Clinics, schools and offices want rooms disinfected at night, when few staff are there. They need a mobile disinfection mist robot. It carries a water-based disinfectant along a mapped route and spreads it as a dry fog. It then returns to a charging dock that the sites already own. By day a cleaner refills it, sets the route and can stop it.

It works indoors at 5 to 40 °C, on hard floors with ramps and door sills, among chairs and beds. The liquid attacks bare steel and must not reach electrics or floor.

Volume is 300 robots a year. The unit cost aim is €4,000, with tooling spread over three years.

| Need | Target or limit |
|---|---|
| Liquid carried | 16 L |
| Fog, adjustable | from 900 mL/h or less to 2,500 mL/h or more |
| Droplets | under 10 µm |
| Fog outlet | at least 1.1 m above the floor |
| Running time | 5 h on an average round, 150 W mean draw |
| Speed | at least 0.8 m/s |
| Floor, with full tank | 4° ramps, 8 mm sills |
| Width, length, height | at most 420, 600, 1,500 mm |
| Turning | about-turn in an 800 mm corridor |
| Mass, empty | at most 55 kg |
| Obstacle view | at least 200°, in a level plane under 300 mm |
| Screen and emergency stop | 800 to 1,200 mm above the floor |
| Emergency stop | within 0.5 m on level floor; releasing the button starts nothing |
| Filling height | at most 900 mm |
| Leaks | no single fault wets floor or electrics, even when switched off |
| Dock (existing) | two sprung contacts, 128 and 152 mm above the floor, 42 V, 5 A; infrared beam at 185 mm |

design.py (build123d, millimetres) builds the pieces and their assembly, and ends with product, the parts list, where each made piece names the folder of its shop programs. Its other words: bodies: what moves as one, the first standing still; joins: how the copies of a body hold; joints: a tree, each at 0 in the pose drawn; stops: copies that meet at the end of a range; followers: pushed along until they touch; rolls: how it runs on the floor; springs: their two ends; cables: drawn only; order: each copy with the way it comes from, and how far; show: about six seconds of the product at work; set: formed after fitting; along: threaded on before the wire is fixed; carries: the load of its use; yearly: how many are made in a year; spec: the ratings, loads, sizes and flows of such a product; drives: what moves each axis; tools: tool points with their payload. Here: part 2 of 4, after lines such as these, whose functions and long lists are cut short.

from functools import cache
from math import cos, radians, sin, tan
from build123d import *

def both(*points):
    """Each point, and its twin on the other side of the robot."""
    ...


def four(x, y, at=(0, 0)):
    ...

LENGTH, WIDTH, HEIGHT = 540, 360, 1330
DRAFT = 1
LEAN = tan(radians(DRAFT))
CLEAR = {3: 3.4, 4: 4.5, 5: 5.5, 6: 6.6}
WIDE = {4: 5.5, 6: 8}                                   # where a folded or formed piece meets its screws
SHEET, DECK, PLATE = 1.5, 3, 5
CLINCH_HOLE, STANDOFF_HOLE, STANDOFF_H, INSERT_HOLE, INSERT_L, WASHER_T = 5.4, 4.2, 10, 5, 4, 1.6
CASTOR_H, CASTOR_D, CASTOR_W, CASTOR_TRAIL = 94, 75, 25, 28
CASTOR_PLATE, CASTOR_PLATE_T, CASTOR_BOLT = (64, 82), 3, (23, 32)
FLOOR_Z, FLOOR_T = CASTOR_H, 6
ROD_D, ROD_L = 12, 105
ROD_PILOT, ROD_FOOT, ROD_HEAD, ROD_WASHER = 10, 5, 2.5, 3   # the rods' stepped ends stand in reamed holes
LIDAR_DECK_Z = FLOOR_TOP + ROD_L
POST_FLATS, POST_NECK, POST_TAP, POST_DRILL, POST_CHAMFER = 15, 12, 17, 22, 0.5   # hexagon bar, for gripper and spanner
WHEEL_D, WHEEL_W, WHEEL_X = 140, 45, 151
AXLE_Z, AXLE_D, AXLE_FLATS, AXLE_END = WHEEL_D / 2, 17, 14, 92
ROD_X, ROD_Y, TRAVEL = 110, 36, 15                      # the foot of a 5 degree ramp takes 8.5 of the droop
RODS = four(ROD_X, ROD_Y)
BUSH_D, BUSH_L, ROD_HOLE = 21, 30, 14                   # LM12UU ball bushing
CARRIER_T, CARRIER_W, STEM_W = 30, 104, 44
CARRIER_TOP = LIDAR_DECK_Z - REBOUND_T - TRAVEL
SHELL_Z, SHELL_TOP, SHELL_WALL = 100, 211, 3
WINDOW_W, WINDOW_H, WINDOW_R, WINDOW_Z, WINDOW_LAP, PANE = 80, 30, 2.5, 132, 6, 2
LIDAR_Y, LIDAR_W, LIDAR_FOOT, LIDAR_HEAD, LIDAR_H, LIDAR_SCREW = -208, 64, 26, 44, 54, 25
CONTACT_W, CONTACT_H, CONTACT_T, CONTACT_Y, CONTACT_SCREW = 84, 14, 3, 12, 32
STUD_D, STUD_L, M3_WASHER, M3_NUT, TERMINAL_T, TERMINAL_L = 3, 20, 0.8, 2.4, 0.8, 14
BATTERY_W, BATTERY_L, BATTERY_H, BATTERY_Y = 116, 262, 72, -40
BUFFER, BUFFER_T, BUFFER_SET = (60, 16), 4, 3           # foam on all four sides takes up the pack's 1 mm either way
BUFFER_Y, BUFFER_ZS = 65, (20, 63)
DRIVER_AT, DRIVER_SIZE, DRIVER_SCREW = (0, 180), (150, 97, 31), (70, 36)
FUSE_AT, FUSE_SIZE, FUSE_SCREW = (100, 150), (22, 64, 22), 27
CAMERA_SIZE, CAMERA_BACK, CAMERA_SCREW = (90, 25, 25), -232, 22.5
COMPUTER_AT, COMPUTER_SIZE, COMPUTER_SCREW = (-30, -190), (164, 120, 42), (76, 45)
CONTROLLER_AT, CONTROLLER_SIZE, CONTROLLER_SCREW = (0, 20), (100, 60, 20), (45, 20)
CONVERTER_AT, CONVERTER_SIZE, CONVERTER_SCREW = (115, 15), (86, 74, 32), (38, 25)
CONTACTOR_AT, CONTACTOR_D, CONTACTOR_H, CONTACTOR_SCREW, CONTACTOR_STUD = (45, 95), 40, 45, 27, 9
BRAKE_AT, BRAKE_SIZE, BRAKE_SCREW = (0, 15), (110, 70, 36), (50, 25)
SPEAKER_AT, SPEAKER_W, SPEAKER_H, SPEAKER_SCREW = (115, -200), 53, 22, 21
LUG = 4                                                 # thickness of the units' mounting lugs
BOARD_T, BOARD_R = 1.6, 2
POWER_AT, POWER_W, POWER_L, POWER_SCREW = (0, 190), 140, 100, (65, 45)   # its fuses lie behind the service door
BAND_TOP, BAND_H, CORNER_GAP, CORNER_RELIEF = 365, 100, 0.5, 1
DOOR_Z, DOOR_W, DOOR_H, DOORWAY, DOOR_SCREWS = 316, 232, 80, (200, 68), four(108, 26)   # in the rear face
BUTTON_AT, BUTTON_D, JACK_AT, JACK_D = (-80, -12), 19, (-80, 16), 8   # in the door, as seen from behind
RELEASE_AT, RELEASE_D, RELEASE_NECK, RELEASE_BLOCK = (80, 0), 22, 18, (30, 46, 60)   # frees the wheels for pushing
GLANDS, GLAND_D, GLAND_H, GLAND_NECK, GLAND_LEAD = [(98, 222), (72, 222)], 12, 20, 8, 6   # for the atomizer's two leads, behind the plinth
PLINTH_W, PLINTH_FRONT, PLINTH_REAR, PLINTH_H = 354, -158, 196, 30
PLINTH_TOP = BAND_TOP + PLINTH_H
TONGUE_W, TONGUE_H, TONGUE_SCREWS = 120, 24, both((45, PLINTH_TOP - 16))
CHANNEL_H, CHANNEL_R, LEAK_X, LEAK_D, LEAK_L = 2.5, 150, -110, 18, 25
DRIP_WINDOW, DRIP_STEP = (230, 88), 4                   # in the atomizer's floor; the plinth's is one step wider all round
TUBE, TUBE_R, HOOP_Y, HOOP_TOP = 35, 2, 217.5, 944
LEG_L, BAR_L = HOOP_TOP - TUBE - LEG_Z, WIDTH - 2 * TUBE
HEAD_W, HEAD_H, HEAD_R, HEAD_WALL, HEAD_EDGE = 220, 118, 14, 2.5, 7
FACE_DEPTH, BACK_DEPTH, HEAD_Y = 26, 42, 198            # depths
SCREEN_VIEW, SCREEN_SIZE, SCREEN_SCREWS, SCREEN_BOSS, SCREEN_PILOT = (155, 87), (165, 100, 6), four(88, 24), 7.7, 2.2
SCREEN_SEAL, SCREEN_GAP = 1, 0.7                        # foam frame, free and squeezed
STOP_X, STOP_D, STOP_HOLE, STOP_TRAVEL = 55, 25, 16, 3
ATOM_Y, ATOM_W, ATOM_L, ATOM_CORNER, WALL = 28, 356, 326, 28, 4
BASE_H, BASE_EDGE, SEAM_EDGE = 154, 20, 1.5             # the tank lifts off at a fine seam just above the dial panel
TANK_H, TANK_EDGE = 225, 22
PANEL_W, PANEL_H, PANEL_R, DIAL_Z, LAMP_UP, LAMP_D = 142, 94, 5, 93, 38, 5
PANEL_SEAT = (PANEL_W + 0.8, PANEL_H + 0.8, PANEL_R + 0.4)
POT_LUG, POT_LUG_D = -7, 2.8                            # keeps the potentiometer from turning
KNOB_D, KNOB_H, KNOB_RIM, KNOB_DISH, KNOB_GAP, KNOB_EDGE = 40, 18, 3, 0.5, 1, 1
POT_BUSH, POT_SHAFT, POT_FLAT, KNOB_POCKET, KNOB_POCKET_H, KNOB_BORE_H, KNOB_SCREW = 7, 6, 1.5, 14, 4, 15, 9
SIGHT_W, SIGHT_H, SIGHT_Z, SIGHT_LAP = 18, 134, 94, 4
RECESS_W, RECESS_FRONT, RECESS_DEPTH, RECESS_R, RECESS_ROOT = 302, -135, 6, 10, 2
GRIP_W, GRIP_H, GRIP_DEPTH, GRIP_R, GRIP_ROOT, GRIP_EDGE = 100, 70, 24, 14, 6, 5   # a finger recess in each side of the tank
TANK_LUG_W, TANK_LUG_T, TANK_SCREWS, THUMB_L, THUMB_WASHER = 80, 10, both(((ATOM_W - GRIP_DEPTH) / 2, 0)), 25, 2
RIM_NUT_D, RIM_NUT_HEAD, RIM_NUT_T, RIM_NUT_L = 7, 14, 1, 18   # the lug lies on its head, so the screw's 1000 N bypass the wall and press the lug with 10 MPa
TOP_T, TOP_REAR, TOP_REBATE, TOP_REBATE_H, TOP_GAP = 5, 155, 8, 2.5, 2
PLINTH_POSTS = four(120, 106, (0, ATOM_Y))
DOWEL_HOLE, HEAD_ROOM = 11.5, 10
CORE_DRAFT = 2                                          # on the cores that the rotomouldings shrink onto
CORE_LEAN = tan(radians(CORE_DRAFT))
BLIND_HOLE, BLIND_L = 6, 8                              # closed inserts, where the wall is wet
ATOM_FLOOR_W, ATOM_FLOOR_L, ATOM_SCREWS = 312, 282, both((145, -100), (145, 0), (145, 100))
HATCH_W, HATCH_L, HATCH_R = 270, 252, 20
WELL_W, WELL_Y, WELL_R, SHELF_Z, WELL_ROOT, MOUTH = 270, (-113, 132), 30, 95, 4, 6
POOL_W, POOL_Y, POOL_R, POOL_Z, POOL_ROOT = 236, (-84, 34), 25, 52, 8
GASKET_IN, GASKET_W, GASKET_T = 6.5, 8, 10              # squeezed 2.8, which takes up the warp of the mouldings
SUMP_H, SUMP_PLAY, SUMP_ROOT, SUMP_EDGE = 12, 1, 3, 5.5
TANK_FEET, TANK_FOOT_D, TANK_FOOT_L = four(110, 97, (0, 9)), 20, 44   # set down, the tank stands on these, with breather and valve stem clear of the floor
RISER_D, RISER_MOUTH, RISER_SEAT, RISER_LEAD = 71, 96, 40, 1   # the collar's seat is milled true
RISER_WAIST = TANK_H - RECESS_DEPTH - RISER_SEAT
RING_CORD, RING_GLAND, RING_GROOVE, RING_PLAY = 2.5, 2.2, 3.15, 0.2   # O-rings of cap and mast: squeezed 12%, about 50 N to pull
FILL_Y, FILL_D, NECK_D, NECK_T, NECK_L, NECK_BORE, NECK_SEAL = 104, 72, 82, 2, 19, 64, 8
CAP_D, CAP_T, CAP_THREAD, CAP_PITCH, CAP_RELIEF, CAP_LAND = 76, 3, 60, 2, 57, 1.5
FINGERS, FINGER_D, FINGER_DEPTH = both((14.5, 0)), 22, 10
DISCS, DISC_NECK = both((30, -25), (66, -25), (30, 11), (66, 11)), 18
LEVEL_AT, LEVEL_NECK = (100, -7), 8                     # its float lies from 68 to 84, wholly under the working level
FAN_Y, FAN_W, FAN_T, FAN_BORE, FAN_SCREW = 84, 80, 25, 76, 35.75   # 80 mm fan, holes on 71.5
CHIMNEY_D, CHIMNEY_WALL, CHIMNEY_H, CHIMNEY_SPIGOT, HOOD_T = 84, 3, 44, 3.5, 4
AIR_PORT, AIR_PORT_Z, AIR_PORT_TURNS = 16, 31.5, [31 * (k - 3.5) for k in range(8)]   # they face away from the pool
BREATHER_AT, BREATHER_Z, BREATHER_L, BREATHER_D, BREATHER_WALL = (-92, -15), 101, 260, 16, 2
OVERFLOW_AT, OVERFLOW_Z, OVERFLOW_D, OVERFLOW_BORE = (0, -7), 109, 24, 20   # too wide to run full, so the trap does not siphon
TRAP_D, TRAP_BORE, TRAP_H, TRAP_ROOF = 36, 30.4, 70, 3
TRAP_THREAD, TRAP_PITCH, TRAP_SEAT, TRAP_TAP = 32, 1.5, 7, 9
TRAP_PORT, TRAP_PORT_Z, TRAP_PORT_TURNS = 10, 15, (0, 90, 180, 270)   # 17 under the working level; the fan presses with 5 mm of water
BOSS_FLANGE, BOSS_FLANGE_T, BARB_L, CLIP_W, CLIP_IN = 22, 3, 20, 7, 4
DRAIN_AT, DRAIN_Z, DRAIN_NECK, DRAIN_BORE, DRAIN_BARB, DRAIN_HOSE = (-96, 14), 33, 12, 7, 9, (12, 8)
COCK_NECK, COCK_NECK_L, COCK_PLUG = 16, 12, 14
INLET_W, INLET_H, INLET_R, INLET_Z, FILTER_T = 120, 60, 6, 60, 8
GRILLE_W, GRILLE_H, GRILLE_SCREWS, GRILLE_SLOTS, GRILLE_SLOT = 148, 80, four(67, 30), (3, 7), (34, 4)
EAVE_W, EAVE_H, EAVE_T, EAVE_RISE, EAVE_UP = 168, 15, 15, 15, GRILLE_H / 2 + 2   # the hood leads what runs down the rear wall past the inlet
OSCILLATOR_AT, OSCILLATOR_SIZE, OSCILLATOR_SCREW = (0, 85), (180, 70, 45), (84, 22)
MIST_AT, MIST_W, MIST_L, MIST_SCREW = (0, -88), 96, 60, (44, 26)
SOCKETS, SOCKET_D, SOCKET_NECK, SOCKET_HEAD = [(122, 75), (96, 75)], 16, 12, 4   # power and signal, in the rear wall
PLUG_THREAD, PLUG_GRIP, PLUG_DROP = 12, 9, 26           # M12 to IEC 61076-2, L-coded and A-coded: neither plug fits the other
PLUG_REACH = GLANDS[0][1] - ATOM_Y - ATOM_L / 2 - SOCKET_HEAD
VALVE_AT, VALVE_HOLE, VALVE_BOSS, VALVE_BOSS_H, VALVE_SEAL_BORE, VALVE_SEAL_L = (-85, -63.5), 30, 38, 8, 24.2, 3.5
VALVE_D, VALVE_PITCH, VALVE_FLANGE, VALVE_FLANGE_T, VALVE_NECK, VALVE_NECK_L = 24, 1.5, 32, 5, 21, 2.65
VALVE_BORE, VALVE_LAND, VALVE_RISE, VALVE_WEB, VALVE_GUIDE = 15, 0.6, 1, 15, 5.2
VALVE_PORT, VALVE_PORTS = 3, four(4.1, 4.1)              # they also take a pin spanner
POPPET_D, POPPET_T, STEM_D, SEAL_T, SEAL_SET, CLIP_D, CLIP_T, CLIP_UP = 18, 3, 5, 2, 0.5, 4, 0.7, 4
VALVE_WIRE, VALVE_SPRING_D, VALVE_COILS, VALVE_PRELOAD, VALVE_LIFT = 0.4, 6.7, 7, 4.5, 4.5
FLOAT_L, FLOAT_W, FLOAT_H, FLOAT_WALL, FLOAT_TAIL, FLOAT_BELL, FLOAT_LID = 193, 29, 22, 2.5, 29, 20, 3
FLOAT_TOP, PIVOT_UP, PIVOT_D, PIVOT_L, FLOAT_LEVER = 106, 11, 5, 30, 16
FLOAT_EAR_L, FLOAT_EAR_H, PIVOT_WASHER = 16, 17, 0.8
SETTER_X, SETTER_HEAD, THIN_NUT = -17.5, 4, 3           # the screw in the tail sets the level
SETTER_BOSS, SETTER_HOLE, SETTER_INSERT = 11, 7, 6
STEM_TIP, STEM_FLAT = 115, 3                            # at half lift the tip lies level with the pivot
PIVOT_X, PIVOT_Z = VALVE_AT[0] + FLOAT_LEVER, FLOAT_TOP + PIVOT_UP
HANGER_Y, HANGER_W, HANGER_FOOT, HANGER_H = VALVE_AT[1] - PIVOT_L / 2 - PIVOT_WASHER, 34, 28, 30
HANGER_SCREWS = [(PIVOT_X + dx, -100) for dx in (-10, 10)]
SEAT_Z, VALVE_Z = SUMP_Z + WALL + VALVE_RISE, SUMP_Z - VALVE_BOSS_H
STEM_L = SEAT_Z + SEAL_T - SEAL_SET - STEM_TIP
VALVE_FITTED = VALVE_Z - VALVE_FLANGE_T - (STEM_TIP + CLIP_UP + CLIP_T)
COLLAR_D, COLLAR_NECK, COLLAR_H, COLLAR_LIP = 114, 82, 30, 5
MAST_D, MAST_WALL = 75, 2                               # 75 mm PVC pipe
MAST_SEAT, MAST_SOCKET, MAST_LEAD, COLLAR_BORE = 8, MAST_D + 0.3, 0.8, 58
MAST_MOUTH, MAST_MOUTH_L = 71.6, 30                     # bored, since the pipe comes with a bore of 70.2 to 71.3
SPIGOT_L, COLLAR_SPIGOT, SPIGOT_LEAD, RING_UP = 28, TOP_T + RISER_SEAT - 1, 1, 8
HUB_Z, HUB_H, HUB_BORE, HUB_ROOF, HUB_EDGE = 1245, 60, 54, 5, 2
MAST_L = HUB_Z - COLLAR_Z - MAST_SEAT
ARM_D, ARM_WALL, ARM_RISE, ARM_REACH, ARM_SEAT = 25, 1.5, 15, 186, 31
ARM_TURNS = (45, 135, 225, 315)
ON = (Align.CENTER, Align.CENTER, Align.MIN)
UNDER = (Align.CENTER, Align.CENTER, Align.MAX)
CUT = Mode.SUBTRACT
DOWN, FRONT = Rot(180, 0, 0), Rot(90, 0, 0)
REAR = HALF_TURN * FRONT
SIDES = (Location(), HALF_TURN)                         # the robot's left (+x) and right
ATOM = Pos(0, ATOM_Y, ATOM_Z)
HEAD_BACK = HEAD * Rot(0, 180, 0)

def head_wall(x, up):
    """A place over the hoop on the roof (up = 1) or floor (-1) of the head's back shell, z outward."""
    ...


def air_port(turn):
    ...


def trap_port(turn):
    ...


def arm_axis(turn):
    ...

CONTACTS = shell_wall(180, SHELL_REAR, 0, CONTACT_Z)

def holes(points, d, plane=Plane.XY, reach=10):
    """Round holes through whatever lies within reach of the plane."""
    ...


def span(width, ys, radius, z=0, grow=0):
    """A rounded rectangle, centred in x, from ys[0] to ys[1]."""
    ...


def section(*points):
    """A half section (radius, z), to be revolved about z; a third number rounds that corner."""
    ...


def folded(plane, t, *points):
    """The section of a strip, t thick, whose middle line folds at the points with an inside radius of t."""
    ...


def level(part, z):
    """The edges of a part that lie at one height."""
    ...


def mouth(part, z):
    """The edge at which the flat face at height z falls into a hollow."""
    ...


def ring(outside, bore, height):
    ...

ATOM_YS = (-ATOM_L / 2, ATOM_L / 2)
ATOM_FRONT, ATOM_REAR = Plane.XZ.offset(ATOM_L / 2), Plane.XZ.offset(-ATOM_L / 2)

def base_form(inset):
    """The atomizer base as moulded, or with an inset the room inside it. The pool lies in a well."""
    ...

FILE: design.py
@cache
def make_atomizer_base():
    pool, shelf = Plane.XY.offset(POOL_Z), Plane.XY.offset(SHELF_Z)
    with BuildPart() as base:
        add(base_form(0))
        add(base_form(WALL), mode=CUT)
        with BuildSketch():
            RectangleRounded(HATCH_W, HATCH_L, HATCH_R)
        extrude(amount=WALL, mode=CUT)
        holes(ATOM_SCREWS, INSERT_HOLE, reach=WALL)
        holes(TANK_SCREWS, RIM_NUT_D, Plane.XY.offset(BASE_H), WALL)
        holes(DISCS, DISC_NECK + 0.5, pool, WALL)
        holes([LEVEL_AT], LEVEL_NECK + 0.5, pool, WALL)
        holes([OVERFLOW_AT], OVERFLOW_D + 0.5, pool, WALL)
        holes([DRAIN_AT], DRAIN_NECK + 0.5, pool, WALL)
        holes([(DRAIN_AT[0], DRAIN_Z)], COCK_NECK + 0.5, ATOM_REAR, WALL)
        holes(SOCKETS, SOCKET_D + 0.5, ATOM_REAR, WALL)
        holes([(0, FAN_Y)], FAN_BORE, shelf, WALL)
        holes(four(FAN_SCREW, FAN_SCREW, (0, FAN_Y)) + HANGER_SCREWS, BLIND_HOLE, shelf, WALL)
        with BuildSketch(ATOM_FRONT):
            with Locations((0, DIAL_Z)):
                RectangleRounded(*PANEL_SEAT)
        extrude(amount=-PANE, mode=CUT)
        holes([(0, DIAL_Z)], POT_BUSH + 0.2, ATOM_FRONT, WALL)
        holes([(POT_LUG, DIAL_Z)], POT_LUG_D + 0.4, ATOM_FRONT, WALL)
        holes([(0, DIAL_Z + LAMP_UP)], LAMP_D + 0.2, ATOM_FRONT, WALL)
        with BuildSketch(ATOM_REAR):
            with Locations((0, INLET_Z)):
                RectangleRounded(INLET_W, INLET_H, INLET_R)
        extrude(amount=WALL, mode=CUT)
        holes([(x, INLET_Z + z) for x, z in GRILLE_SCREWS], INSERT_HOLE, ATOM_REAR, WALL)
    return base.part


@cache
def make_air_chimney():
    """Spin-welded into the shelf (z = 0) over the fan: its hood sheds drips, and its ports lie above the overflow."""
    rim, tube, w, eave = CHIMNEY_D / 2, FAN_BORE / 2 - 0.1, CHIMNEY_WALL, CHIMNEY_H - HOOD_T
    bore = FAN_BORE / 2 - w
    with BuildPart() as chimney:
        revolve(section((bore, -CHIMNEY_SPIGOT), (tube - 0.5, -CHIMNEY_SPIGOT), (tube, 0.5 - CHIMNEY_SPIGOT), (tube, 0), (rim, 0), (rim, w), (tube, w), (tube, eave),
                        (rim, eave), (rim, CHIMNEY_H), (0, CHIMNEY_H), (0, CHIMNEY_H - w), (bore, CHIMNEY_H - w)), Axis.Z)
        with Locations(*[air_port(turn) for turn in AIR_PORT_TURNS]):
            Cylinder(AIR_PORT / 2, 3 * w, align=UNDER, mode=CUT)
    return chimney.part


@cache
def make_overflow_pipe():
    """A standpipe, spin-welded onto the pool's floor (z = 0) by its threaded flange. Its tail ends in the open, over the catch tray."""
    r, bore, flange, top, low = OVERFLOW_D / 2, OVERFLOW_BORE / 2, TRAP_THREAD / 2, OVERFLOW_Z - POOL_Z, -POOL_Z - DECK
    with BuildPart() as pipe:
        revolve(section((bore, low), (r - 1, low), (r, low + 1), (r, 0), (flange, 0), (flange, TRAP_SEAT - 1), (flange - 1, TRAP_SEAT), (r, TRAP_SEAT),
                        (r, top - 1), (r - 1, top), (bore, top)), Axis.Z)
    return pipe.part


@cache
def make_overflow_trap():
    """A bell, screwed over the standpipe: its ports lie under the liquid, so neither fog nor splashes reach the pipe."""
    r, bore, core = TRAP_D / 2, TRAP_BORE / 2, TRAP_THREAD / 2
    with BuildPart() as trap:
        revolve(section((core, 0), (r, 0), (r, TRAP_H), (0, TRAP_H), (0, TRAP_H - TRAP_ROOF), (bore, TRAP_H - TRAP_ROOF), (bore, TRAP_TAP), (core, TRAP_TAP)), Axis.Z)
        with Locations(*[trap_port(turn) for turn in TRAP_PORT_TURNS]):
            Cylinder(TRAP_PORT / 2, TRAP_PORT, align=UNDER, mode=CUT)
    return trap.part


@cache
def make_inlet_hood():
    """A gable, welded on the rear wall over the air grille."""
    with BuildPart() as hood:
        with BuildSketch():
            with BuildLine():
                Polyline((0, EAVE_RISE), (EAVE_W / 2, 0), (EAVE_W / 2, EAVE_H), (0, EAVE_RISE + EAVE_H))
                mirror(about=Plane.YZ)
            make_face()
        extrude(amount=EAVE_T)
        fillet(hood.edges().filter_by(Axis.Z), 3)
    return hood.part


def grip(inset):
    """The room of the finger recess in the tank's left side; it is open below."""
    half, top = GRIP_W / 2 + inset, GRIP_H + inset
    with BuildPart() as room:
        with BuildSketch(Plane.YZ.offset(ATOM_W / 2 - GRIP_DEPTH - inset)) as arch:
            with Locations((0, top)):
                Trapezoid(2 * (half + 2 * top * CORE_LEAN), 2 * top, 90 - CORE_DRAFT, align=(Align.CENTER, Align.MAX))
            fillet(arch.vertices(), GRIP_R + inset)
        extrude(amount=2 * GRIP_DEPTH)
        fillet(room.faces().sort_by(Axis.X)[0].edges(), GRIP_ROOT + inset)
    return room.part


@cache
def tank_form(inset):
    """The tank as moulded, or with an inset the room inside it. The fog rises through its middle; its sump locates it in the base."""
    top, recess, sump = TANK_H - inset, TANK_H - RECESS_DEPTH - inset, inset - SUMP_H
    with BuildPart() as hollow:
        extrude(span(RECESS_W, (RECESS_FRONT, ATOM_L), RECESS_R, recess, inset), amount=TANK_EDGE)
        fillet(level(hollow, recess), RECESS_ROOT + inset)
    with BuildPart() as form:
        extrude(span(ATOM_W, ATOM_YS, ATOM_CORNER, inset, -inset), amount=TANK_H - 2 * inset)
        fillet(level(form, top), TANK_EDGE - inset)
        with Locations(*SIDES):
            add(grip(inset), mode=CUT)
        fillet([e for e in form.edges() if abs(abs(e.center().X) + inset - ATOM_W / 2) < 0.01 and abs(e.center().Y) < GRIP_W * 0.6 and inset + 1 < e.center().Z < GRIP_H + WALL + 1],
               GRIP_EDGE - inset)
        if not inset:
            fillet(level(form, 0), SEAM_EDGE)
        extrude(span(WELL_W, WELL_Y, WELL_R, sump, -SUMP_PLAY - inset), amount=SUMP_H)
        fillet(mouth(form, inset), SUMP_ROOT + inset)
        add(hollow.part, mode=CUT)
        revolve(section((0, -SUMP_H), (RISER_MOUTH / 2 + inset, -SUMP_H), (RISER_D / 2 + inset, RISER_WAIST),
                        (RISER_D / 2 + inset - (TANK_H - RISER_WAIST) * CORE_LEAN, TANK_H), (0, TANK_H)), Axis.Z, mode=CUT)
        fillet(level(form, sump), SUMP_EDGE - inset)
    return form.part


@cache
def make_tank():
    """Holds 16 L at the top of the level window."""
    roof = Plane.XY.offset(TANK_H - RECESS_DEPTH)
    with BuildPart() as tank:
        add(tank_form(0))
        add(tank_form(WALL), mode=CUT)
        holes([(0, FILL_Y)], FILL_D, roof, WALL)
        with Locations(roof):
            Cylinder(RISER_D / 2, RISER_SEAT + 1, align=UNDER, mode=CUT)
            Cone(RISER_D / 2, RISER_D / 2 + RISER_LEAD, RISER_LEAD, align=UNDER, mode=CUT)
        holes([VALVE_AT], VALVE_HOLE, Plane.XY.offset(-SUMP_H), WALL)
        holes([BREATHER_AT], BREATHER_D, Plane.XY.offset(-SUMP_H), WALL)
        for lap, depth in ((-0.2, PANE), (SIGHT_LAP, WALL)):
            with BuildSketch(ATOM_FRONT):
                with Locations((0, SIGHT_Z)):
                    SlotOverall(SIGHT_H - 2 * lap, SIGHT_W - 2 * lap, rotation=90)
            extrude(amount=-depth, mode=CUT)
    return tank.part


@cache
def make_breather_pipe():
    """The tank's only way for air: from just over the pool to under the tank's roof."""
    return ring(BREATHER_D, BREATHER_D - 2 * BREATHER_WALL, BREATHER_L)


@cache
def make_level_window():
    with BuildPart() as pane:
        with BuildSketch():
            SlotOverall(SIGHT_H, SIGHT_W, rotation=90)
        extrude(amount=PANE)
    return pane.part


@cache
def make_tank_lug():
    """Welded across the foot of a finger recess; a thumb screw draws it down on the head of the rim's rivet nut. Its origin lies on the screw."""
    with BuildPart() as lug:
        with BuildSketch():
            RectangleRounded(GRIP_DEPTH, TANK_LUG_W, 2)
        extrude(amount=TANK_LUG_T)
        holes([(0, 0)], WIDE[6], reach=TANK_LUG_T)
    return lug.part


@cache
def make_tank_foot():
    with BuildPart() as foot:
        Cylinder(TANK_FOOT_D / 2, TANK_FOOT_L, align=ON)
    return foot.part


@cache
def make_top_panel():
    width, ys = RECESS_W - 2 * TOP_GAP, (RECESS_FRONT + TOP_GAP, TOP_REAR)
    with BuildPart() as panel:
        extrude(span(width, ys, RECESS_R + 2), amount=TOP_T - TOP_REBATE_H)
        extrude(span(width, ys, RECESS_R + 2, grow=-TOP_REBATE), amount=TOP_T)
        holes([(0, 0)], RISER_D + 2)
        holes([(0, FILL_Y)], NECK_D + 1)
    return panel.part


@cache
def make_filler_neck():
    """Spin-welded into the tank's roof; z = 0 is its top face. A plain bore for the cap's O-ring lies above the thread."""
    r, bore, core = FILL_D / 2 - 0.1, NECK_BORE / 2, CAP_THREAD / 2
    with BuildPart() as neck:
        revolve(section((core, -NECK_L), (r - 1, -NECK_L), (r, 1 - NECK_L), (r, -NECK_T), (NECK_D / 2, -NECK_T), (NECK_D / 2, 0), (bore + 0.5, 0), (bore, -1),
                        (bore, -NECK_SEAL), (core, -NECK_SEAL)), Axis.Z)
    return neck.part


@cache
def make_fill_cap():
    """An airtight screw plug with an O-ring and two finger holes; its flange lies on z = 0."""
    land, root, core = NECK_BORE / 2 - RING_PLAY, NECK_BORE / 2 - RING_GLAND, CAP_THREAD / 2
    groove, relief = -CAP_LAND - RING_GROOVE, CAP_LAND - NECK_SEAL
    with BuildPart() as cap:
        revolve(section((0, -NECK_L), (core - 1.5, -NECK_L), (core, 1.5 - NECK_L), (core, relief - RING_GROOVE), (CAP_RELIEF / 2, relief - RING_GROOVE), (CAP_RELIEF / 2, relief),
                        (land, relief), (land, groove), (root, groove), (root, -CAP_LAND), (land, -CAP_LAND), (land, 0), (CAP_D / 2, 0), (CAP_D / 2, CAP_T), (0, CAP_T)), Axis.Z)
        with Locations(*[(*p, CAP_T) for p in FINGERS]):
            Cylinder(FINGER_D / 2, FINGER_DEPTH, align=UNDER, mode=CUT)
            with Locations((0, 0, -FINGER_DEPTH)):
                Cone(0, FINGER_D / 2, FINGER_D / 2 * tan(radians(31)), align=UNDER, mode=CUT)
    return cap.part


@cache
def make_basin_gasket():
    with BuildPart() as gasket:
        with BuildSketch():
            add(span(WELL_W, WELL_Y, WELL_R, grow=GASKET_IN + GASKET_W))
            add(span(WELL_W, WELL_Y, WELL_R, grow=GASKET_IN), mode=CUT)
        extrude(amount=GASKET_T)
    return gasket.part


@cache
def make_atomizer_floor():
    """Drops over the heads of the plinth screws as over dowels; its tongue is screwed to the plinth's rear. It is open under the pool's fittings."""
    m, rear = DECK / 2, PLINTH_REAR - ATOM_Y
    with BuildPart() as floor:
        with BuildSketch():
            RectangleRounded(ATOM_FLOOR_W, ATOM_FLOOR_L, 8)
        extrude(amount=DECK)
        extrude(folded(Plane.YZ, DECK, (0, m), (rear + m, m), (rear + m, -TONGUE_H)), amount=TONGUE_W / 2, both=True)
        holes([(x, y - ATOM_Y) for x, y in PLINTH_POSTS], DOWEL_HOLE)
        holes(ATOM_SCREWS, CLEAR[4])
        with BuildSketch():
            RectangleRounded(*DRIP_WINDOW, 10)
        extrude(amount=DECK, mode=CUT)
        holes(four(*MIST_SCREW, MIST_AT), STANDOFF_HOLE)
        holes(four(*OSCILLATOR_SCREW, OSCILLATOR_AT), CLINCH_HOLE)
        holes([(x, z - PLINTH_TOP) for x, z in TONGUE_SCREWS], WIDE[4], Plane.XZ.offset(-rear))
    return floor.part


@cache
def make_air_grille():
    with BuildPart() as grille:
        with BuildSketch():
            RectangleRounded(GRILLE_W, GRILLE_H, 6)
            with GridLocations(GRILLE_SLOT[0] + 5, 2 * GRILLE_SLOT[1], *GRILLE_SLOTS):
                SlotOverall(*GRILLE_SLOT, mode=CUT)
        extrude(amount=SHEET)
        holes(GRILLE_SCREWS, CLEAR[4])
    return grille.part


@cache
def make_air_filter():
    with BuildPart() as pad:
        with BuildSketch():
            RectangleRounded(INLET_W + 3, INLET_H + 3, INLET_R + 1.5)
        extrude(amount=FILTER_T)
    return pad.part


@cache
def make_dial_panel():
    with BuildPart() as panel:
        with BuildSketch():
            RectangleRounded(PANEL_W, PANEL_H, PANEL_R)
        extrude(amount=PANE)
        holes([(0, 0)], POT_BUSH + 0.2)
        holes([(0, LAMP_UP)], LAMP_D + 0.2)
    return panel.part


@cache
def make_knob():
    r, dish = KNOB_D / 2, KNOB_D / 2 - KNOB_RIM
    with BuildPart() as knob:
        revolve(section((KNOB_POCKET / 2, 0), (r - 0.5, 0), (r, 0.5), (r, KNOB_H - KNOB_EDGE), (r - KNOB_EDGE, KNOB_H), (dish, KNOB_H), (dish, KNOB_H - KNOB_DISH),
                        (0, KNOB_H - KNOB_DISH), (0, KNOB_BORE_H), (POT_SHAFT / 2, KNOB_BORE_H), (POT_SHAFT / 2, KNOB_POCKET_H), (KNOB_POCKET / 2, KNOB_POCKET_H)), Axis.Z)
        with Locations(Pos(0, 0, KNOB_SCREW) * FRONT):
            Cylinder(2, r, align=ON, mode=CUT)
    return knob.part


@cache
def make_valve_boss():
    """Spin-welded under the tank's floor; z = 0 is its lower face. The valve screws into it."""
    r, bore, core, top = VALVE_HOLE / 2 - 0.1, VALVE_SEAL_BORE / 2, VALVE_D / 2, VALVE_BOSS_H + WALL
    with BuildPart() as boss:
        revolve(section((bore + 0.3, 0), (VALVE_BOSS / 2, 0), (VALVE_BOSS / 2, VALVE_BOSS_H), (r, VALVE_BOSS_H), (r, top - 0.5), (r - 0.5, top), (core, top),
                        (core, VALVE_SEAL_L), (bore, VALVE_SEAL_L), (bore, 0.5)), Axis.Z)
    return boss.part


@cache
def make_valve_body():
    """Screws in from below with its poppet, spring and O-ring fitted, and comes out so for a new seal; z = 0 bears on the boss."""
    r, flange, neck, seat = VALVE_D / 2, VALVE_FLANGE / 2, VALVE_NECK / 2, VALVE_BORE / 2 + VALVE_LAND
    top, web = SEAT_Z - VALVE_Z, VALVE_WEB - VALVE_FLANGE_T
    with BuildPart() as body:
        revolve(section((VALVE_GUIDE / 2, -VALVE_FLANGE_T), (flange, -VALVE_FLANGE_T), (flange, 0), (neck, 0), (neck, VALVE_NECK_L), (r, VALVE_NECK_L), (r, top - VALVE_RISE - 1),
                        (r - 1, top - VALVE_RISE), (seat, top - VALVE_RISE), (seat, top), (VALVE_BORE / 2, top), (VALVE_BORE / 2, web), (VALVE_GUIDE / 2, web)), Axis.Z)
        holes(VALVE_PORTS, VALVE_PORT, reach=web)
    return body.part


@cache
def make_valve_stem():
    """Its tip is at z = 0; the groove takes a DIN 6799 clip."""
    r, groove = STEM_D / 2, CLIP_UP + CLIP_T + 0.1
    with BuildPart() as stem:
        revolve(section((0, 0), (STEM_FLAT / 2, 0), (r, 1), (r, CLIP_UP), (CLIP_D / 2, CLIP_UP), (CLIP_D / 2, groove), (r, groove), (r, STEM_L),
                        (POPPET_D / 2, STEM_L), (POPPET_D / 2, STEM_L + POPPET_T), (0, STEM_L + POPPET_T)), Axis.Z)
    return stem.part


@cache
def make_valve_seal():
    return ring(POPPET_D, STEM_D - 1.5, SEAL_T)


@cache
def make_valve_spring():
    return ring(VALVE_SPRING_D, VALVE_SPRING_D - 2 * VALVE_WIRE, VALVE_FITTED)


@cache
def float_moulding():
    """An upturned trough; a lid shuts its far chamber. It hangs by two ears at x = 0; the rim is at z = 0."""
    end = FLOAT_L - FLOAT_TAIL
    with BuildPart() as trough:
        with BuildSketch():
            with Locations((FLOAT_L / 2 - FLOAT_TAIL, 0)):
                RectangleRounded(FLOAT_L, FLOAT_W, 4)
        extrude(amount=FLOAT_H + FLOAT_EAR_H, taper=DRAFT)
        with BuildPart(mode=CUT):
            with Locations((0, 0, FLOAT_H)):
                Box(2 * FLOAT_L, 2 * FLOAT_W, 2 * FLOAT_EAR_H, align=ON)
            with BuildSketch(Plane.XY.offset(FLOAT_H)):
                with Locations((0, FLOAT_W / 2), (0, -FLOAT_W / 2)):
                    Rectangle(FLOAT_EAR_L, 2 * (FLOAT_WALL + FLOAT_H * LEAN))
            extrude(amount=FLOAT_EAR_H + 1, taper=DRAFT, mode=CUT)
        with BuildSketch():
            for x0, x1 in ((FLOAT_WALL - FLOAT_TAIL, FLOAT_BELL - FLOAT_WALL), (FLOAT_BELL, end - FLOAT_WALL)):
                with Locations(((x0 + x1) / 2, 0)):
                    RectangleRounded(x1 - x0, FLOAT_W - 2 * FLOAT_WALL, 2)
        extrude(amount=FLOAT_H - FLOAT_WALL, taper=DRAFT, mode=CUT)
        fillet(level(trough, FLOAT_H - FLOAT_WALL), 0.8)
        with Locations((SETTER_X, 0, FLOAT_H)):
            Cone(SETTER_BOSS / 2, SETTER_BOSS / 2 + (SETTER_INSERT + 1) * LEAN, SETTER_INSERT + 1, align=UNDER)
            Cylinder(SETTER_HOLE / 2, SETTER_INSERT + 1, align=UNDER, mode=CUT)
    return trough.part


@cache
def make_float():
    with BuildPart() as trough:
        add(float_moulding())
        holes([(0, FLOAT_H + PIVOT_UP)], PIVOT_D + 0.2, Plane.XZ, FLOAT_W)
    return trough.part


@cache
def make_float_lid():
    start, end = FLOAT_BELL - FLOAT_WALL, FLOAT_L - FLOAT_TAIL
    with BuildPart() as lid:
        with BuildSketch():
            with Locations(((start + end) / 2, 0)):
                RectangleRounded(end - start, FLOAT_W, 4)
        extrude(amount=FLOAT_LID)
    return lid.part


@cache
def make_float_hanger():
    """Stands on the shelf (z = 0) and reaches over the pool; y = 0 is the face that the pivot bears on."""
    m = SHEET / 2
    with BuildPart() as hanger:
        extrude(folded(Plane.YZ, SHEET, (-HANGER_FOOT, m), (-m, m), (-m, HANGER_H)), amount=HANGER_W / 2, both=True)
        holes([(x - PIVOT_X, y - HANGER_Y) for x, y in HANGER_SCREWS], CLEAR[4])
        holes([(0, PIVOT_Z - SHELF_Z)], CLINCH_HOLE, Plane.XZ)
    return hanger.part

def spigot(length, seat):
    """The outside of a spigot for a seat of that diameter, from its tip up to z = 0, with a lead-in and the groove of an O-ring."""
    r, root, groove = seat / 2 - RING_PLAY, seat / 2 - RING_GLAND, RING_UP - length
    return [(r - SPIGOT_LEAD, -length), (r, SPIGOT_LEAD - length), (r, groove), (root, groove), (root, groove + RING_GROOVE), (r, groove + RING_GROOVE), (r, 0)]


@cache
def make_collar():
    """A flared socket, cemented on the mast; its spigot goes into the tank's riser."""
    socket, bore = MAST_SOCKET / 2, COLLAR_BORE / 2
    with BuildPart() as collar:
        revolve(section((bore, -COLLAR_SPIGOT), *spigot(COLLAR_SPIGOT, RISER_D), (COLLAR_D / 2, 0), (COLLAR_D / 2, COLLAR_LIP), (COLLAR_NECK / 2, COLLAR_H), (socket + 0.5, COLLAR_H),
                        (socket, COLLAR_H - 0.5), (socket, MAST_SEAT), (bore, MAST_SEAT)), Axis.Z)
    return collar.part


@cache
def make_mast():
    with BuildPart() as mast:
        add(ring(MAST_D, MAST_D - 2 * MAST_WALL, MAST_L))
        with Locations((0, 0, MAST_L)):
            Cylinder(MAST_MOUTH / 2, MAST_MOUTH_L, align=UNDER, mode=CUT)
        chamfer(min(level(mast, MAST_L), key=lambda e: e.radius), MAST_LEAD)
    return mast.part


@cache
def make_nozzle_hub():
    r, port = MAST_D / 2, ARM_D / 2 - ARM_WALL
    with BuildPart() as hub:
        revolve(section((HUB_BORE / 2, -SPIGOT_L), *spigot(SPIGOT_L, MAST_MOUTH), (r, 0), (r, HUB_H), (0, HUB_H),
                        (0, HUB_H - HUB_ROOF), (HUB_BORE / 2, HUB_H - HUB_ROOF)), Axis.Z)
        fillet(level(hub, HUB_H), HUB_EDGE)
        with Locations(*[arm_axis(turn) for turn in ARM_TURNS]):
            with Locations((0, 0, HUB_BORE / 3)):
                Cylinder(port, r, align=ON, mode=CUT)
            with Locations((0, 0, ARM_SEAT)):
                Cylinder(ARM_D / 2, r, align=ON, mode=CUT)
                Cone(port, ARM_D / 2, ARM_WALL * tan(radians(31)), align=UNDER, mode=CUT)
    return hub.part


@cache
def make_nozzle_arm():
    """25 mm PVC conduit."""
    return ring(ARM_D, ARM_D - 2 * ARM_WALL, ARM_REACH - ARM_SEAT)


def bare_board(width, length, screw):
    with BuildPart() as board:
        with BuildSketch():
            RectangleRounded(width, length, BOARD_R)
        extrude(amount=BOARD_T)
        holes(four(*screw), 3.2)
    return board.part


@cache
def make_power_board():
    return bare_board(POWER_W, POWER_L, POWER_SCREW)


@cache
def make_mist_board():
    return bare_board(MIST_W, MIST_L, MIST_SCREW)


# ---------------------------------------------------------------- bought: standard parts
@cache
def make_screw(kind, d, length):
    """ISO 4762 cap, ISO 7380 button, ISO 4017 hexagon, ISO 4026 set and pan-head tapping screws."""
    r = d / 2
    with BuildPart() as screw:
        Cylinder(r, length, align=UNDER)
        top = 0
        if kind == "cap":
            top = d
            Cylinder({3: 2.75, 4: 3.5, 5: 4.25, 6: 5}[d], top, align=ON)
        elif kind in ("button", "tapping"):
            top, rim = (0.55 * d, {3: 2.85, 4: 3.8, 5: 4.75, 6: 5.25}[d]) if kind == "button" else (2.4, 2.75)
            revolve(section((0, 0), (rim, 0), (rim, 0.3 * top), (0.5 * rim, top), (0, top)), Axis.Z)
        elif kind == "hexagon":
            with BuildSketch():
                RegularPolygon(5, 6, major_radius=False)
            extrude(amount=4)
        if kind != "hexagon":
            with BuildSketch(Plane.XY.offset(top)):
                RegularPolygon((0.4 if kind == "cap" else 0.27) * d, 6, major_radius=False)
            extrude(amount=-0.35 * d, mode=CUT)
    return screw.part


@cache
def make_nut(d, flats, height):
    with BuildPart() as nut:
        with BuildSketch():
            RegularPolygon(flats / 2, 6, major_radius=False)
            Circle(d / 2, mode=CUT)
        extrude(amount=height)
    return nut.part


@cache
def turned(*points):
    with BuildPart() as part:
        revolve(section(*points), Axis.Z)
    return part.part


def make_washer(bore, outside, t):
    return turned((bore / 2, 0), (outside / 2, 0), (outside / 2, t), (bore / 2, t))


def make_clinch_nut():
    return turned((2, -0.9), (CLINCH_HOLE / 2, -0.9), (CLINCH_HOLE / 2, 0), (3.95, 0), (3.95, 2), (2, 2))


def make_standoff():
    return turned((1.5, 0), (STANDOFF_HOLE / 2, 0), (STANDOFF_HOLE / 2, STANDOFF_H), (1.5, STANDOFF_H))


def make_insert(d=4, hole=INSERT_HOLE, length=INSERT_L):
    return turned((d / 2, 0), (hole / 2, 0), (hole / 2, -length), (d / 2, -length))


def make_blind_insert():
    return turned((2, 0), (BLIND_HOLE / 2, 0), (BLIND_HOLE / 2, -BLIND_L), (0, -BLIND_L), (0, 1 - BLIND_L), (2, 1 - BLIND_L))


def make_stud():
    return turned((0, 0), (STUD_D / 2, 0), (STUD_D / 2, STUD_L - 0.35), (STUD_D / 2 - 0.35, STUD_L), (0, STUD_L))


@cache
def make_ring_terminal():
    with BuildPart() as terminal:
        Cylinder(3.25, TERMINAL_T, align=ON)
        Box(TERMINAL_L, 3.5, TERMINAL_T, align=(Align.MIN, Align.CENTER, Align.MIN))
        with Locations((TERMINAL_L, 0, 0)):
            Box(7, 3.5, 3.5, align=(Align.MAX, Align.CENTER, Align.MIN))
        holes([(0, 0)], 3.2)
    return terminal.part


def make_thumb_screw():
    """DIN 464 M5."""
    return turned((0, -THUMB_L), (2.5, -THUMB_L), (2.5, 0), (5, 0), (5, 7.5), (10, 7.5), (10, 11.5), (0, 11.5))


def make_rivet_nut():
    """Closed, with a large head; drawn as set, its bulb under the wall."""
    r, head, bulb = RIM_NUT_D / 2, RIM_NUT_HEAD / 2, RIM_NUT_D / 2 + 1.5
    return turned((2.6, RIM_NUT_T), (head, RIM_NUT_T), (head, 0), (r, 0), (r, -WALL), (bulb, -WALL), (bulb, -WALL - 1.2), (r, -WALL - 2), (r, -RIM_NUT_L), (0, -RIM_NUT_L),
                  (0, 1 - RIM_NUT_L), (2.5, 1 - RIM_NUT_L), (2.5, -WALL - 2), (2.6, -WALL - 2))


@cache
def make_gland():
    r, bore = GLAND_D / 2, GLAND_LEAD / 2
    with BuildPart() as gland:
        with BuildSketch():
            RegularPolygon(7.5, 6, major_radius=False)
        extrude(amount=GLAND_H)
        revolve(section((0, 0), (9, 0), (9, 4), (r, 4), (r, 7), (9, 7), (9, GLAND_H - 6), (5, GLAND_H), (0, GLAND_H)), Axis.Z, mode=Mode.INTERSECT)
        Cylinder(r, GLAND_NECK, align=UNDER)
        Cylinder(bore, 2 * GLAND_H, mode=CUT)
    return gland.part


def make_grommet(hole, bore, t):
    r, barb, lip = hole / 2, hole / 2 + 0.8, hole / 2 + 2
    return turned((bore / 2, -2.5), (r - 0.5, -2.5), (barb, -0.5), (barb, 0), (r, 0), (r, t), (lip, t), (lip, t + 2), (bore / 2, t + 2))


def make_panel_part(head_d, head_h, neck_d, neck_l):
    """A lamp, button, sensor or probe: its head on z = 0, its neck below."""
    return turned((0, -neck_l), (neck_d / 2, -neck_l), (neck_d / 2, 0), (head_d / 2, 0), (head_d / 2, head_h - 0.5), (head_d / 2 - 0.5, head_h), (0, head_h))


@cache
def make_o_ring(bore, cord):
    with BuildPart() as seal:
        Torus((bore + cord) / 2, cord / 2)
    return seal.part


@cache
def make_drain_hose():
    return ring(*DRAIN_HOSE, ATOM_L / 2 - COCK_NECK_L - DRAIN_AT[1] - BOSS_FLANGE / 2)


@cache
def make_hose_clip(hose):
    return ring(hose + 1.4, hose - 0.2, CLIP_W)


@cache
def make_drain_elbow():
    """z = 0 is the face that is welded under the pool; its tail points to the rear."""
    r, drop = DRAIN_NECK / 2, POOL_Z - WALL - DRAIN_Z
    with BuildPart() as elbow:
        revolve(section((0, -drop - 7), (7, -drop - 7), (7, -BOSS_FLANGE_T), (BOSS_FLANGE / 2, -BOSS_FLANGE_T), (BOSS_FLANGE / 2, 0), (r, 0), (r, WALL), (0, WALL)), Axis.Z)
        with Locations(Pos(0, 0, -drop) * REAR):
            Cylinder(r, BOSS_FLANGE / 2, align=ON)
            Cylinder(DRAIN_BARB / 2, BOSS_FLANGE / 2 + BARB_L, align=ON)
            Cylinder(DRAIN_BORE / 2, BOSS_FLANGE + BARB_L, align=ON, mode=CUT)
        with Locations((0, 0, -drop - 4)):
            Cylinder(4, 2 * drop, align=ON, mode=CUT)
    return elbow.part


@cache
def make_cock_body():
    """A quarter-turn cock with a hose tail at each end; its flange lies on z = 0, and its plug stands along y."""
    tail, neck, bore, low = DRAIN_BARB / 2, COCK_NECK / 2, DRAIN_BORE / 2, -COCK_NECK_L - BARB_L
    with BuildPart() as body:
        revolve(section((bore, low), (tail, low), (tail, -COCK_NECK_L), (neck, -COCK_NECK_L), (neck, 0), (11, 0), (11, 2 * COCK_PLUG), (tail, 2 * COCK_PLUG),
                        (tail, 2 * COCK_PLUG + BARB_L), (bore, 2 * COCK_PLUG + BARB_L)), Axis.Z)
        with Locations(Pos(0, 0, COCK_PLUG) * FRONT):
            Cylinder(6, 14, mode=CUT)
            Cylinder(3, 12, align=UNDER, mode=CUT)
    return body.part


@cache
def make_cock_plug():
    """Drawn shut: its port and its handle lie across the flow."""
    with BuildPart() as plug:
        Cylinder(5.98, 13.96)
        Cylinder(2.98, 12, align=ON)
        with Locations((0, 0, 12)):
            Box(26, 6, 9, align=ON)
        holes([(0, 0)], DRAIN_BORE, Plane.YZ)
    return plug.part


@cache
def make_clip():
    with BuildPart() as clip:
        add(ring(9, CLIP_D, CLIP_T))
        Box(5, 3.3, CLIP_T, align=(Align.MIN, Align.CENTER, Align.MIN), mode=CUT)
    return clip.part


@cache
def make_pivot_screw():
    with BuildPart() as screw:
        revolve(section((0, -4.5), (2, -4.5), (2, 0), (PIVOT_D / 2, 0), (PIVOT_D / 2, PIVOT_L), (4.5, PIVOT_L), (4.5, PIVOT_L + 4), (0, PIVOT_L + 4)), Axis.Z)
        with BuildSketch(Plane.XY.offset(PIVOT_L + 4)):
            RegularPolygon(1.25, 6, major_radius=False)
        extrude(amount=-2.5, mode=CUT)
    return screw.part


def make_guide_rod():
    """z = 0 is its lower shoulder."""
    r, pilot, low, top = ROD_D / 2 - 0.01, ROD_PILOT / 2 - 0.01, -ROD_FOOT, ROD_L + ROD_HEAD
    return turned((3, low), (pilot - 0.5, low), (pilot, low + 0.5), (pilot, 0), (r, 0), (r, ROD_L), (pilot, ROD_L), (pilot, top - 0.5), (pilot - 0.5, top), (3, top),
                  (3, top - POST_TAP), (0, top - POST_TAP), (0, low + POST_TAP), (3, low + POST_TAP))


@cache
def make_ball_bushing():
    return ring(BUSH_D, ROD_D + 0.02, BUSH_L)


# ---------------------------------------------------------------- bought: wheels
@cache
def make_motor_stator():
    """Hollow axle with two flats, and the wound core of 27 teeth; z points outward from the wheel's middle."""
    end = AXLE_END - WHEEL_X
    with BuildPart() as stator:
        revolve(section((3.5, end), (AXLE_D / 2, end), (AXLE_D / 2, -10), (11, -10), (11, -2), (34, -2), (34, -9), (38, -9), (38, 9), (34, 9), (34, 2),
                        (11, 2), (11, 10), (AXLE_D / 2, 10), (AXLE_D / 2, 20), (0, 20), (0, -5), (3.5, -5)), Axis.Z)
        with BuildSketch():
            with PolarLocations(44, 27):
                Rectangle(15, 7)
        extrude(amount=9, both=True)
        with Locations(*[(0, side * (AXLE_FLATS / 2 + 2), end) for side in (1, -1)]):
            Box(AXLE_D, 4, CARRIER_T + 4, align=ON, mode=CUT)
    return stator.part


def make_motor_rotor():
    """Hub with its magnet ring and both end shields."""
    return turned((10, -22), (22, -22), (26, -19), (58, -19), (58, 19), (26, 19), (22, 22.5), (0, 22.5), (0, 21), (15, 21), (15, 20), (17.5, 20), (17.5, 10), (21, 10), (21, 16),
                  (55, 16), (55, 10), (52.3, 10), (52.3, -10), (55, -10), (55, -16), (21, -16), (21, -10), (17.5, -10), (17.5, -20), (15, -20), (15, -21), (10, -21))


@cache
def make_tyre():
    with BuildPart() as tyre:
        with BuildSketch(Plane.XZ) as half:
            with Locations((58, 0)):
                Rectangle(WHEEL_D / 2 - 58, WHEEL_W, align=(Align.MIN, Align.CENTER))
            fillet(half.vertices().group_by(Axis.X)[-1], 8)
            with Locations((WHEEL_D / 2, -7), (WHEEL_D / 2, 7)):
                Rectangle(4, 2.5, mode=CUT)
        revolve(axis=Axis.Z)
    return tyre.part


@cache
def make_motor_bearing():
    """6003-2RS."""
    return ring(35, AXLE_D + 0.04, 10)


@cache
def make_motor_encoder():
    return ring(60, 22, 4)


@cache
def make_castor_plate():
    with BuildPart() as plate:
        with BuildSketch():
            RectangleRounded(*CASTOR_PLATE, 9)
        extrude(amount=-CASTOR_PLATE_T)
        revolve(section((0, -1), (21, -1), (21, -9), (5, -9), (5, -16.2), (9, -16.2), (9, -18), (0, -18)), Axis.Z)
        holes(four(*CASTOR_BOLT), CLEAR[6])
    return plate.part


@cache
def make_castor_fork():
    axle = CASTOR_D / 2 - CASTOR_H
    with BuildPart() as fork:
        with Locations((0, 0, -9.05)):
            Cylinder(26, 7, align=UNDER)
        for x in (14, -24):
            with BuildSketch(Plane.YZ.offset(x)):
                with Locations((CASTOR_TRAIL, axle)):
                    Circle(12)
                with BuildLine():
                    Polyline((-14, -12), (18, -12), (CASTOR_TRAIL + 11, axle + 4), (CASTOR_TRAIL - 9, axle - 7), (-14, -26), close=True)
                make_face()
            extrude(amount=10, dir=(1, 0, 0))
        with Locations(Pos(0, CASTOR_TRAIL, axle) * Rot(0, 90, 0)):
            Cylinder(4, 56)
            with Locations((0, 0, 26), (0, 0, -26)):
                Cylinder(7, 4)
        holes([(0, 0)], 10.1, Plane.XY.offset(-12), 5)
    return fork.part


@cache
def make_castor_wheel():
    with BuildPart() as wheel:
        Cylinder(CASTOR_D / 2, CASTOR_W)
        fillet(wheel.edges().filter_by(GeomType.CIRCLE), 7)
        for z in (CASTOR_W / 2 - 4, -CASTOR_W / 2):
            with Locations((0, 0, z)):
                add(ring(54, 22, 4), mode=CUT)
        holes([(0, 0)], 8.1, reach=CASTOR_W)
    return wheel.part


# ---------------------------------------------------------------- bought: electrics
def cased(size, screw, fins=0):
    """A unit in a case, with a lug along each end and cooling fins on top."""
    with BuildPart() as unit:
        Box(size[0], size[1], LUG, align=ON)
        Box(2 * screw[0] - 12, size[1], size[2], align=ON)
        if fins:
            with Locations((0, 0, size[2])):
                with GridLocations((2 * screw[0] - 20) / fins, 0, fins, 1):
                    Box(5, size[1], 10, align=UNDER, mode=CUT)
        holes(four(*screw), CLEAR[4])
    return unit.part


@cache
def make_motor_driver():
    return cased(DRIVER_SIZE, DRIVER_SCREW)


@cache
def make_computer():
    return cased(COMPUTER_SIZE, COMPUTER_SCREW, 14)


@cache
def make_controller():
    return cased(CONTROLLER_SIZE, CONTROLLER_SCREW)


@cache
def make_oscillator():
    return cased(OSCILLATOR_SIZE, OSCILLATOR_SCREW, 16)


@cache
def make_converter():
    return cased(CONVERTER_SIZE, CONVERTER_SCREW, 6)


@cache
def make_brake_relays():
    return cased(BRAKE_SIZE, BRAKE_SCREW)


@cache
def make_contactor():
    with BuildPart() as contactor:
        with BuildSketch():
            SlotCenterToCenter(2 * CONTACTOR_SCREW, 12)
        extrude(amount=LUG)
        Cylinder(CONTACTOR_D / 2, CONTACTOR_H, align=ON)
        with Locations(*both((CONTACTOR_STUD, 0, CONTACTOR_H))):
            Cylinder(4, 5, align=ON)
        holes(both((CONTACTOR_SCREW, 0)), CLEAR[4])
    return contactor.part


@cache
def make_battery():
    with BuildPart() as pack:
        Box(BATTERY_W, BATTERY_L, BATTERY_H, align=ON)
        fillet(pack.edges().filter_by(Axis.Z), 9)
    return pack.part


@cache
def make_fuse_holder():
    with BuildPart() as holder:
        Box(FUSE_SIZE[0], FUSE_SIZE[1], LUG, align=ON)
        Box(FUSE_SIZE[0], 2 * FUSE_SCREW - 12, FUSE_SIZE[2], align=ON)
        holes([(0, FUSE_SCREW), (0, -FUSE_SCREW)], CLEAR[4])
    return holder.part


@cache
def make_speaker():
    with BuildPart() as speaker:
        with BuildSketch():
            RectangleRounded(SPEAKER_W, SPEAKER_W, 6)
        extrude(amount=LUG)
        revolve(section((0, 0), (23, 0), (23, 6), (15, 13), (15, SPEAKER_H), (0, SPEAKER_H)), Axis.Z)
        Cone(21, 7, 7, align=ON, mode=CUT)
        holes(four(SPEAKER_SCREW, SPEAKER_SCREW), CLEAR[4])
    return speaker.part


@cache
def make_lidar():
    with BuildPart() as lidar:
        with BuildSketch():
            RectangleRounded(LIDAR_W, LIDAR_W, 6)
        extrude(amount=LIDAR_FOOT)
        fillet(level(lidar, LIDAR_FOOT), 3)
        Cylinder(LIDAR_HEAD / 2, LIDAR_H, align=ON)
        fillet(level(lidar, LIDAR_H), 2)
        holes(four(LIDAR_SCREW, LIDAR_SCREW), 3, reach=7)
    return lidar.part


@cache
def make_depth_camera():
    """Its back lies on z = 0."""
    with BuildPart() as camera:
        with BuildSketch():
            SlotOverall(*CAMERA_SIZE[:2])
        extrude(amount=CAMERA_SIZE[2])
        holes([(x, 0) for x in (-27, -8, 12, 27)], 8, Plane.XY.offset(CAMERA_SIZE[2]), 1)
        holes(both((CAMERA_SCREW, 0)), 3, reach=6)
    return camera.part


@cache
def make_screen():
    """Glass on z = 0, its lugs and its computer behind it."""
    with BuildPart() as screen:
        Box(*SCREEN_SIZE, align=UNDER)
        with Locations((0, 0, -SCREEN_SIZE[2])):
            Box(84, 72, 14, align=UNDER)
            Box(SCREEN_SIZE[0] - 2, 60, 2.5, align=UNDER)
        with Locations(*[(x * 0.98, y, SCREEN_GAP - SCREEN_BOSS) for x, y in SCREEN_SCREWS]):
            Box(13, 10, 3, align=UNDER)
        holes(SCREEN_SCREWS, CLEAR[3], reach=12)
    return screen.part


@cache
def make_antenna():
    with BuildPart() as strip:
        Box(60, 14, 1, align=UNDER)
    return strip.part


def make_stop_body():
    return turned((0, -30), (STOP_HOLE / 2, -30), (STOP_HOLE / 2, 0), (10, 0), (10, 5), (4.1, 5), (4.1, 1.5), (6, 1.5), (6, -STOP_TRAVEL), (0, -STOP_TRAVEL))


def make_stop_mushroom():
    r = STOP_D / 2
    return turned((0, 0), (5.9, 0), (5.9, 1.5), (4, 1.5), (4, 5 + STOP_TRAVEL), (r, 5 + STOP_TRAVEL), (r, 14), (r - 3, 16), (0, 17))


def make_transducer():
    """A 20 mm piezo disc in a threaded cup; the groove under its head takes an O-ring."""
    r = DISC_NECK / 2
    return turned((0, -14), (r, -14), (r, 0), (10, 0), (10, 1.6), (12.6, 1.6), (12.6, 0), (14, 0), (14, 6), (10, 6), (9, 3.5), (0, 3.5))


def make_level_switch():
    r = LEVEL_NECK / 2
    return turned((0, -14), (r, -14), (r, 0), (5, 0), (5, 1.6), (7.6, 1.6), (7.6, 0), (9, 0), (9, 5), (4, 5), (4, 16), (10, 16), (10, 32), (4, 32), (4, 34), (6, 34), (6, 36), (0, 36))


@cache
def make_fan_frame():
    """Its outlet lies on z = 0."""
    with BuildPart() as frame:
        with BuildSketch():
            RectangleRounded(FAN_W, FAN_W, 4)
            Circle(FAN_BORE / 2, mode=CUT)
        extrude(amount=-FAN_T)
        Cylinder(16, 3, align=UNDER)
        Box(FAN_BORE + 1, 3, 3, align=UNDER)
        Box(3, FAN_BORE + 1, 3, align=UNDER)
        revolve(section((0, 0), (2, 0), (2, -21.1), (4, -21.1), (4, -23), (0, -23)), Axis.Z)
        holes(four(FAN_SCREW, FAN_SCREW), 4.3, reach=FAN_T)
    return frame.part


@cache
def make_fan_impeller():
    with BuildPart() as impeller:
        with Locations((0, 0, -12.05)):
            Cylinder(16, 17.9)
            with PolarLocations(25, 7):
                Box(21, 19, 1.2, rotation=(40, 0, 0))
        holes([(0, 0)], 4.1, reach=FAN_T)
    return impeller.part


def make_pot_body():
    r = POT_BUSH / 2
    with BuildPart() as body:
        revolve(section((0, -9), (8.5, -9), (8.5, 0), (r, 0), (r, 8), (3.02, 8), (3.02, -3), (5.1, -3), (5.1, -5.2), (0, -5.2)), Axis.Z)
        with Locations((POT_LUG, 0)):
            Cylinder(POT_LUG_D / 2, 1.8, align=ON)
    return body.part


@cache
def make_pot_shaft():
    """6 mm shaft with a flat, 4.5 across."""
    with BuildPart() as shaft:
        revolve(section((0, -5.1), (5, -5.1), (5, -3.1), (2.98, -3.1), (2.98, 18), (0, 18)), Axis.Z)
        with Locations((0, -POT_FLAT, 9.5)):
            Box(POT_SHAFT, 3, 10, align=(Align.CENTER, Align.MAX, Align.MIN), mode=CUT)
    return shaft.part


def make_lamp():
    with BuildPart() as lamp:
        revolve(section((0, 0), (2.9, 0), (2.9, 1), (2.5, 1), (2.5, 6.1), (1.8, 7.9), (0, 8.6)), Axis.Z)
        with Locations((0, 0), *both((1.27, 0))):
            Box(0.5, 0.5, 4, align=UNDER)
    return lamp.part


def make_jack():
    r = JACK_D / 2
    return turned((0, -13), (3.25, -13), (3.25, -8), (r, -8), (r, 0), (5, 0), (5, 2), (2.85, 2), (2.85, -7), (1, -7), (1, 1), (0, 1))


@cache
def make_release_contacts():
    """Its collar screws onto the button from behind the panel (z = 0), and carries the contact blocks."""
    width, length, depth = RELEASE_BLOCK
    with BuildPart() as block:
        Cylinder(width / 2, RELEASE_NECK, align=ON)
        with Locations((0, 0, depth)):
            Box(width, length, depth - RELEASE_NECK, align=UNDER)
        holes([(0, 0)], RELEASE_D, reach=RELEASE_NECK + 2)
    return block.part


def make_socket():
    r, nose = SOCKET_D / 2, PLUG_THREAD / 2
    return turned((0, -SOCKET_NECK), (r, -SOCKET_NECK), (r, 0), (r + 2, 0), (r + 2, SOCKET_HEAD), (nose, SOCKET_HEAD), (nose, SOCKET_HEAD + PLUG_GRIP), (0, SOCKET_HEAD + PLUG_GRIP))


@cache
def make_plug():
    """Angled, with its coupling nut on z = 0; the lead leaves along -y."""
    nose = PLUG_THREAD / 2
    with BuildPart() as plug:
        revolve(section((nose, 0), (8, 0), (8, 12), (7, 12), (7, PLUG_REACH + 7, 2), (0, PLUG_REACH + 7), (0, PLUG_GRIP + 2), (nose, PLUG_GRIP + 2)), Axis.Z)
        with Locations(Pos(0, 0, PLUG_REACH) * FRONT):
            Cylinder(4.5, PLUG_DROP, align=ON)
    return plug.part


# ---------------------------------------------------------------- places of the small parts
def at(points, z, turn=Location()):
    return [Pos(*p, z) * turn for p in points]


MOTORS = [side * Pos(WHEEL_X, 0, AXLE_Z) * Rot(0, 90, 0) for side in SIDES]
CARRIERS = [side * Pos(ROD_X, 0, CARRIER_TOP) for side in SIDES]
CARRIER_RODS = [carrier * Pos(0, y) for carrier in CARRIERS for y in (-ROD_Y, ROD_Y)]
ROD_ENDS = at(RODS, FLOOR_Z, DOWN) + at(RODS, LIDAR_DECK_Z + DECK)
BATTERY = Pos(0, BATTERY_Y, FLOOR_Z)
BUFFERS = ([BATTERY * side * Pos(0, BATTERY_L / 2 + BUFFER_SET, z) * FRONT for side in SIDES for z in BUFFER_ZS]
           + [BATTERY * side * Pos(-BATTERY_W / 2 - BUFFER_SET, y, BUFFER_ZS[1]) * Rot(0, 0, 90) * FRONT for side in SIDES for y in (-BUFFER_Y, BUFFER_Y)])
CAMERA = Pos(0, CAMERA_BACK, WINDOW_Z) * FRONT
DOOR = Pos(0, LENGTH / 2, DOOR_Z) * REAR
BUTTON, JACK, RELEASE = [DOOR * Pos(*p, SHEET) for p in (BUTTON_AT, JACK_AT, RELEASE_AT)]
LEAK, GLAND_PLACES = Pos(LEAK_X, ATOM_Y, BAND_TOP), at(GLANDS, BAND_TOP)
STUDS = [CONTACTS * Pos(*p, -SHELL_WALL) * DOWN for p in four(CONTACT_SCREW, CONTACT_Y)]   # inside the shell, z inward
TERMINALS = [p * Pos(0, 0, M3_WASHER + M3_NUT) for p in STUDS[::2]]   # they point away from the dock bracket
TONGUE = [Pos(x, PLINTH_REAR, z) * REAR for x, z in TONGUE_SCREWS]
HOOP_CORNERS = [Pos(0, HOOP_Y) * side * Pos(BAR_L / 2, 0, HOOP_TOP - TUBE) * FRONT for side in SIDES]
STOP = HEAD_BACK * head_wall(STOP_X, 1)
SCREEN = HEAD_BACK * Pos(0, 0, BACK_DEPTH - HEAD_WALL)
DIAL = ATOM * Pos(0, -ATOM_L / 2, DIAL_Z) * FRONT
INLET = ATOM * Pos(0, ATOM_L / 2, INLET_Z) * REAR
FAN = ATOM * Pos(0, FAN_Y, SHELF_Z - WALL)
VALVE = ATOM * Pos(*VALVE_AT)
OVERFLOW, DRAIN = ATOM * Pos(*OVERFLOW_AT, POOL_Z), ATOM * Pos(*DRAIN_AT, POOL_Z - WALL)
DRAIN_TAIL = ATOM * Pos(DRAIN_AT[0], DRAIN_AT[1] + BOSS_FLANGE / 2, DRAIN_Z) * REAR
COCK = ATOM * Pos(DRAIN_AT[0], ATOM_L / 2, DRAIN_Z) * REAR
COCK_AXIS = COCK * Pos(0, 0, COCK_PLUG) * Rot(-90, 0, 0)
PIVOT = ATOM * Pos(PIVOT_X, HANGER_Y, PIVOT_Z) * REAR
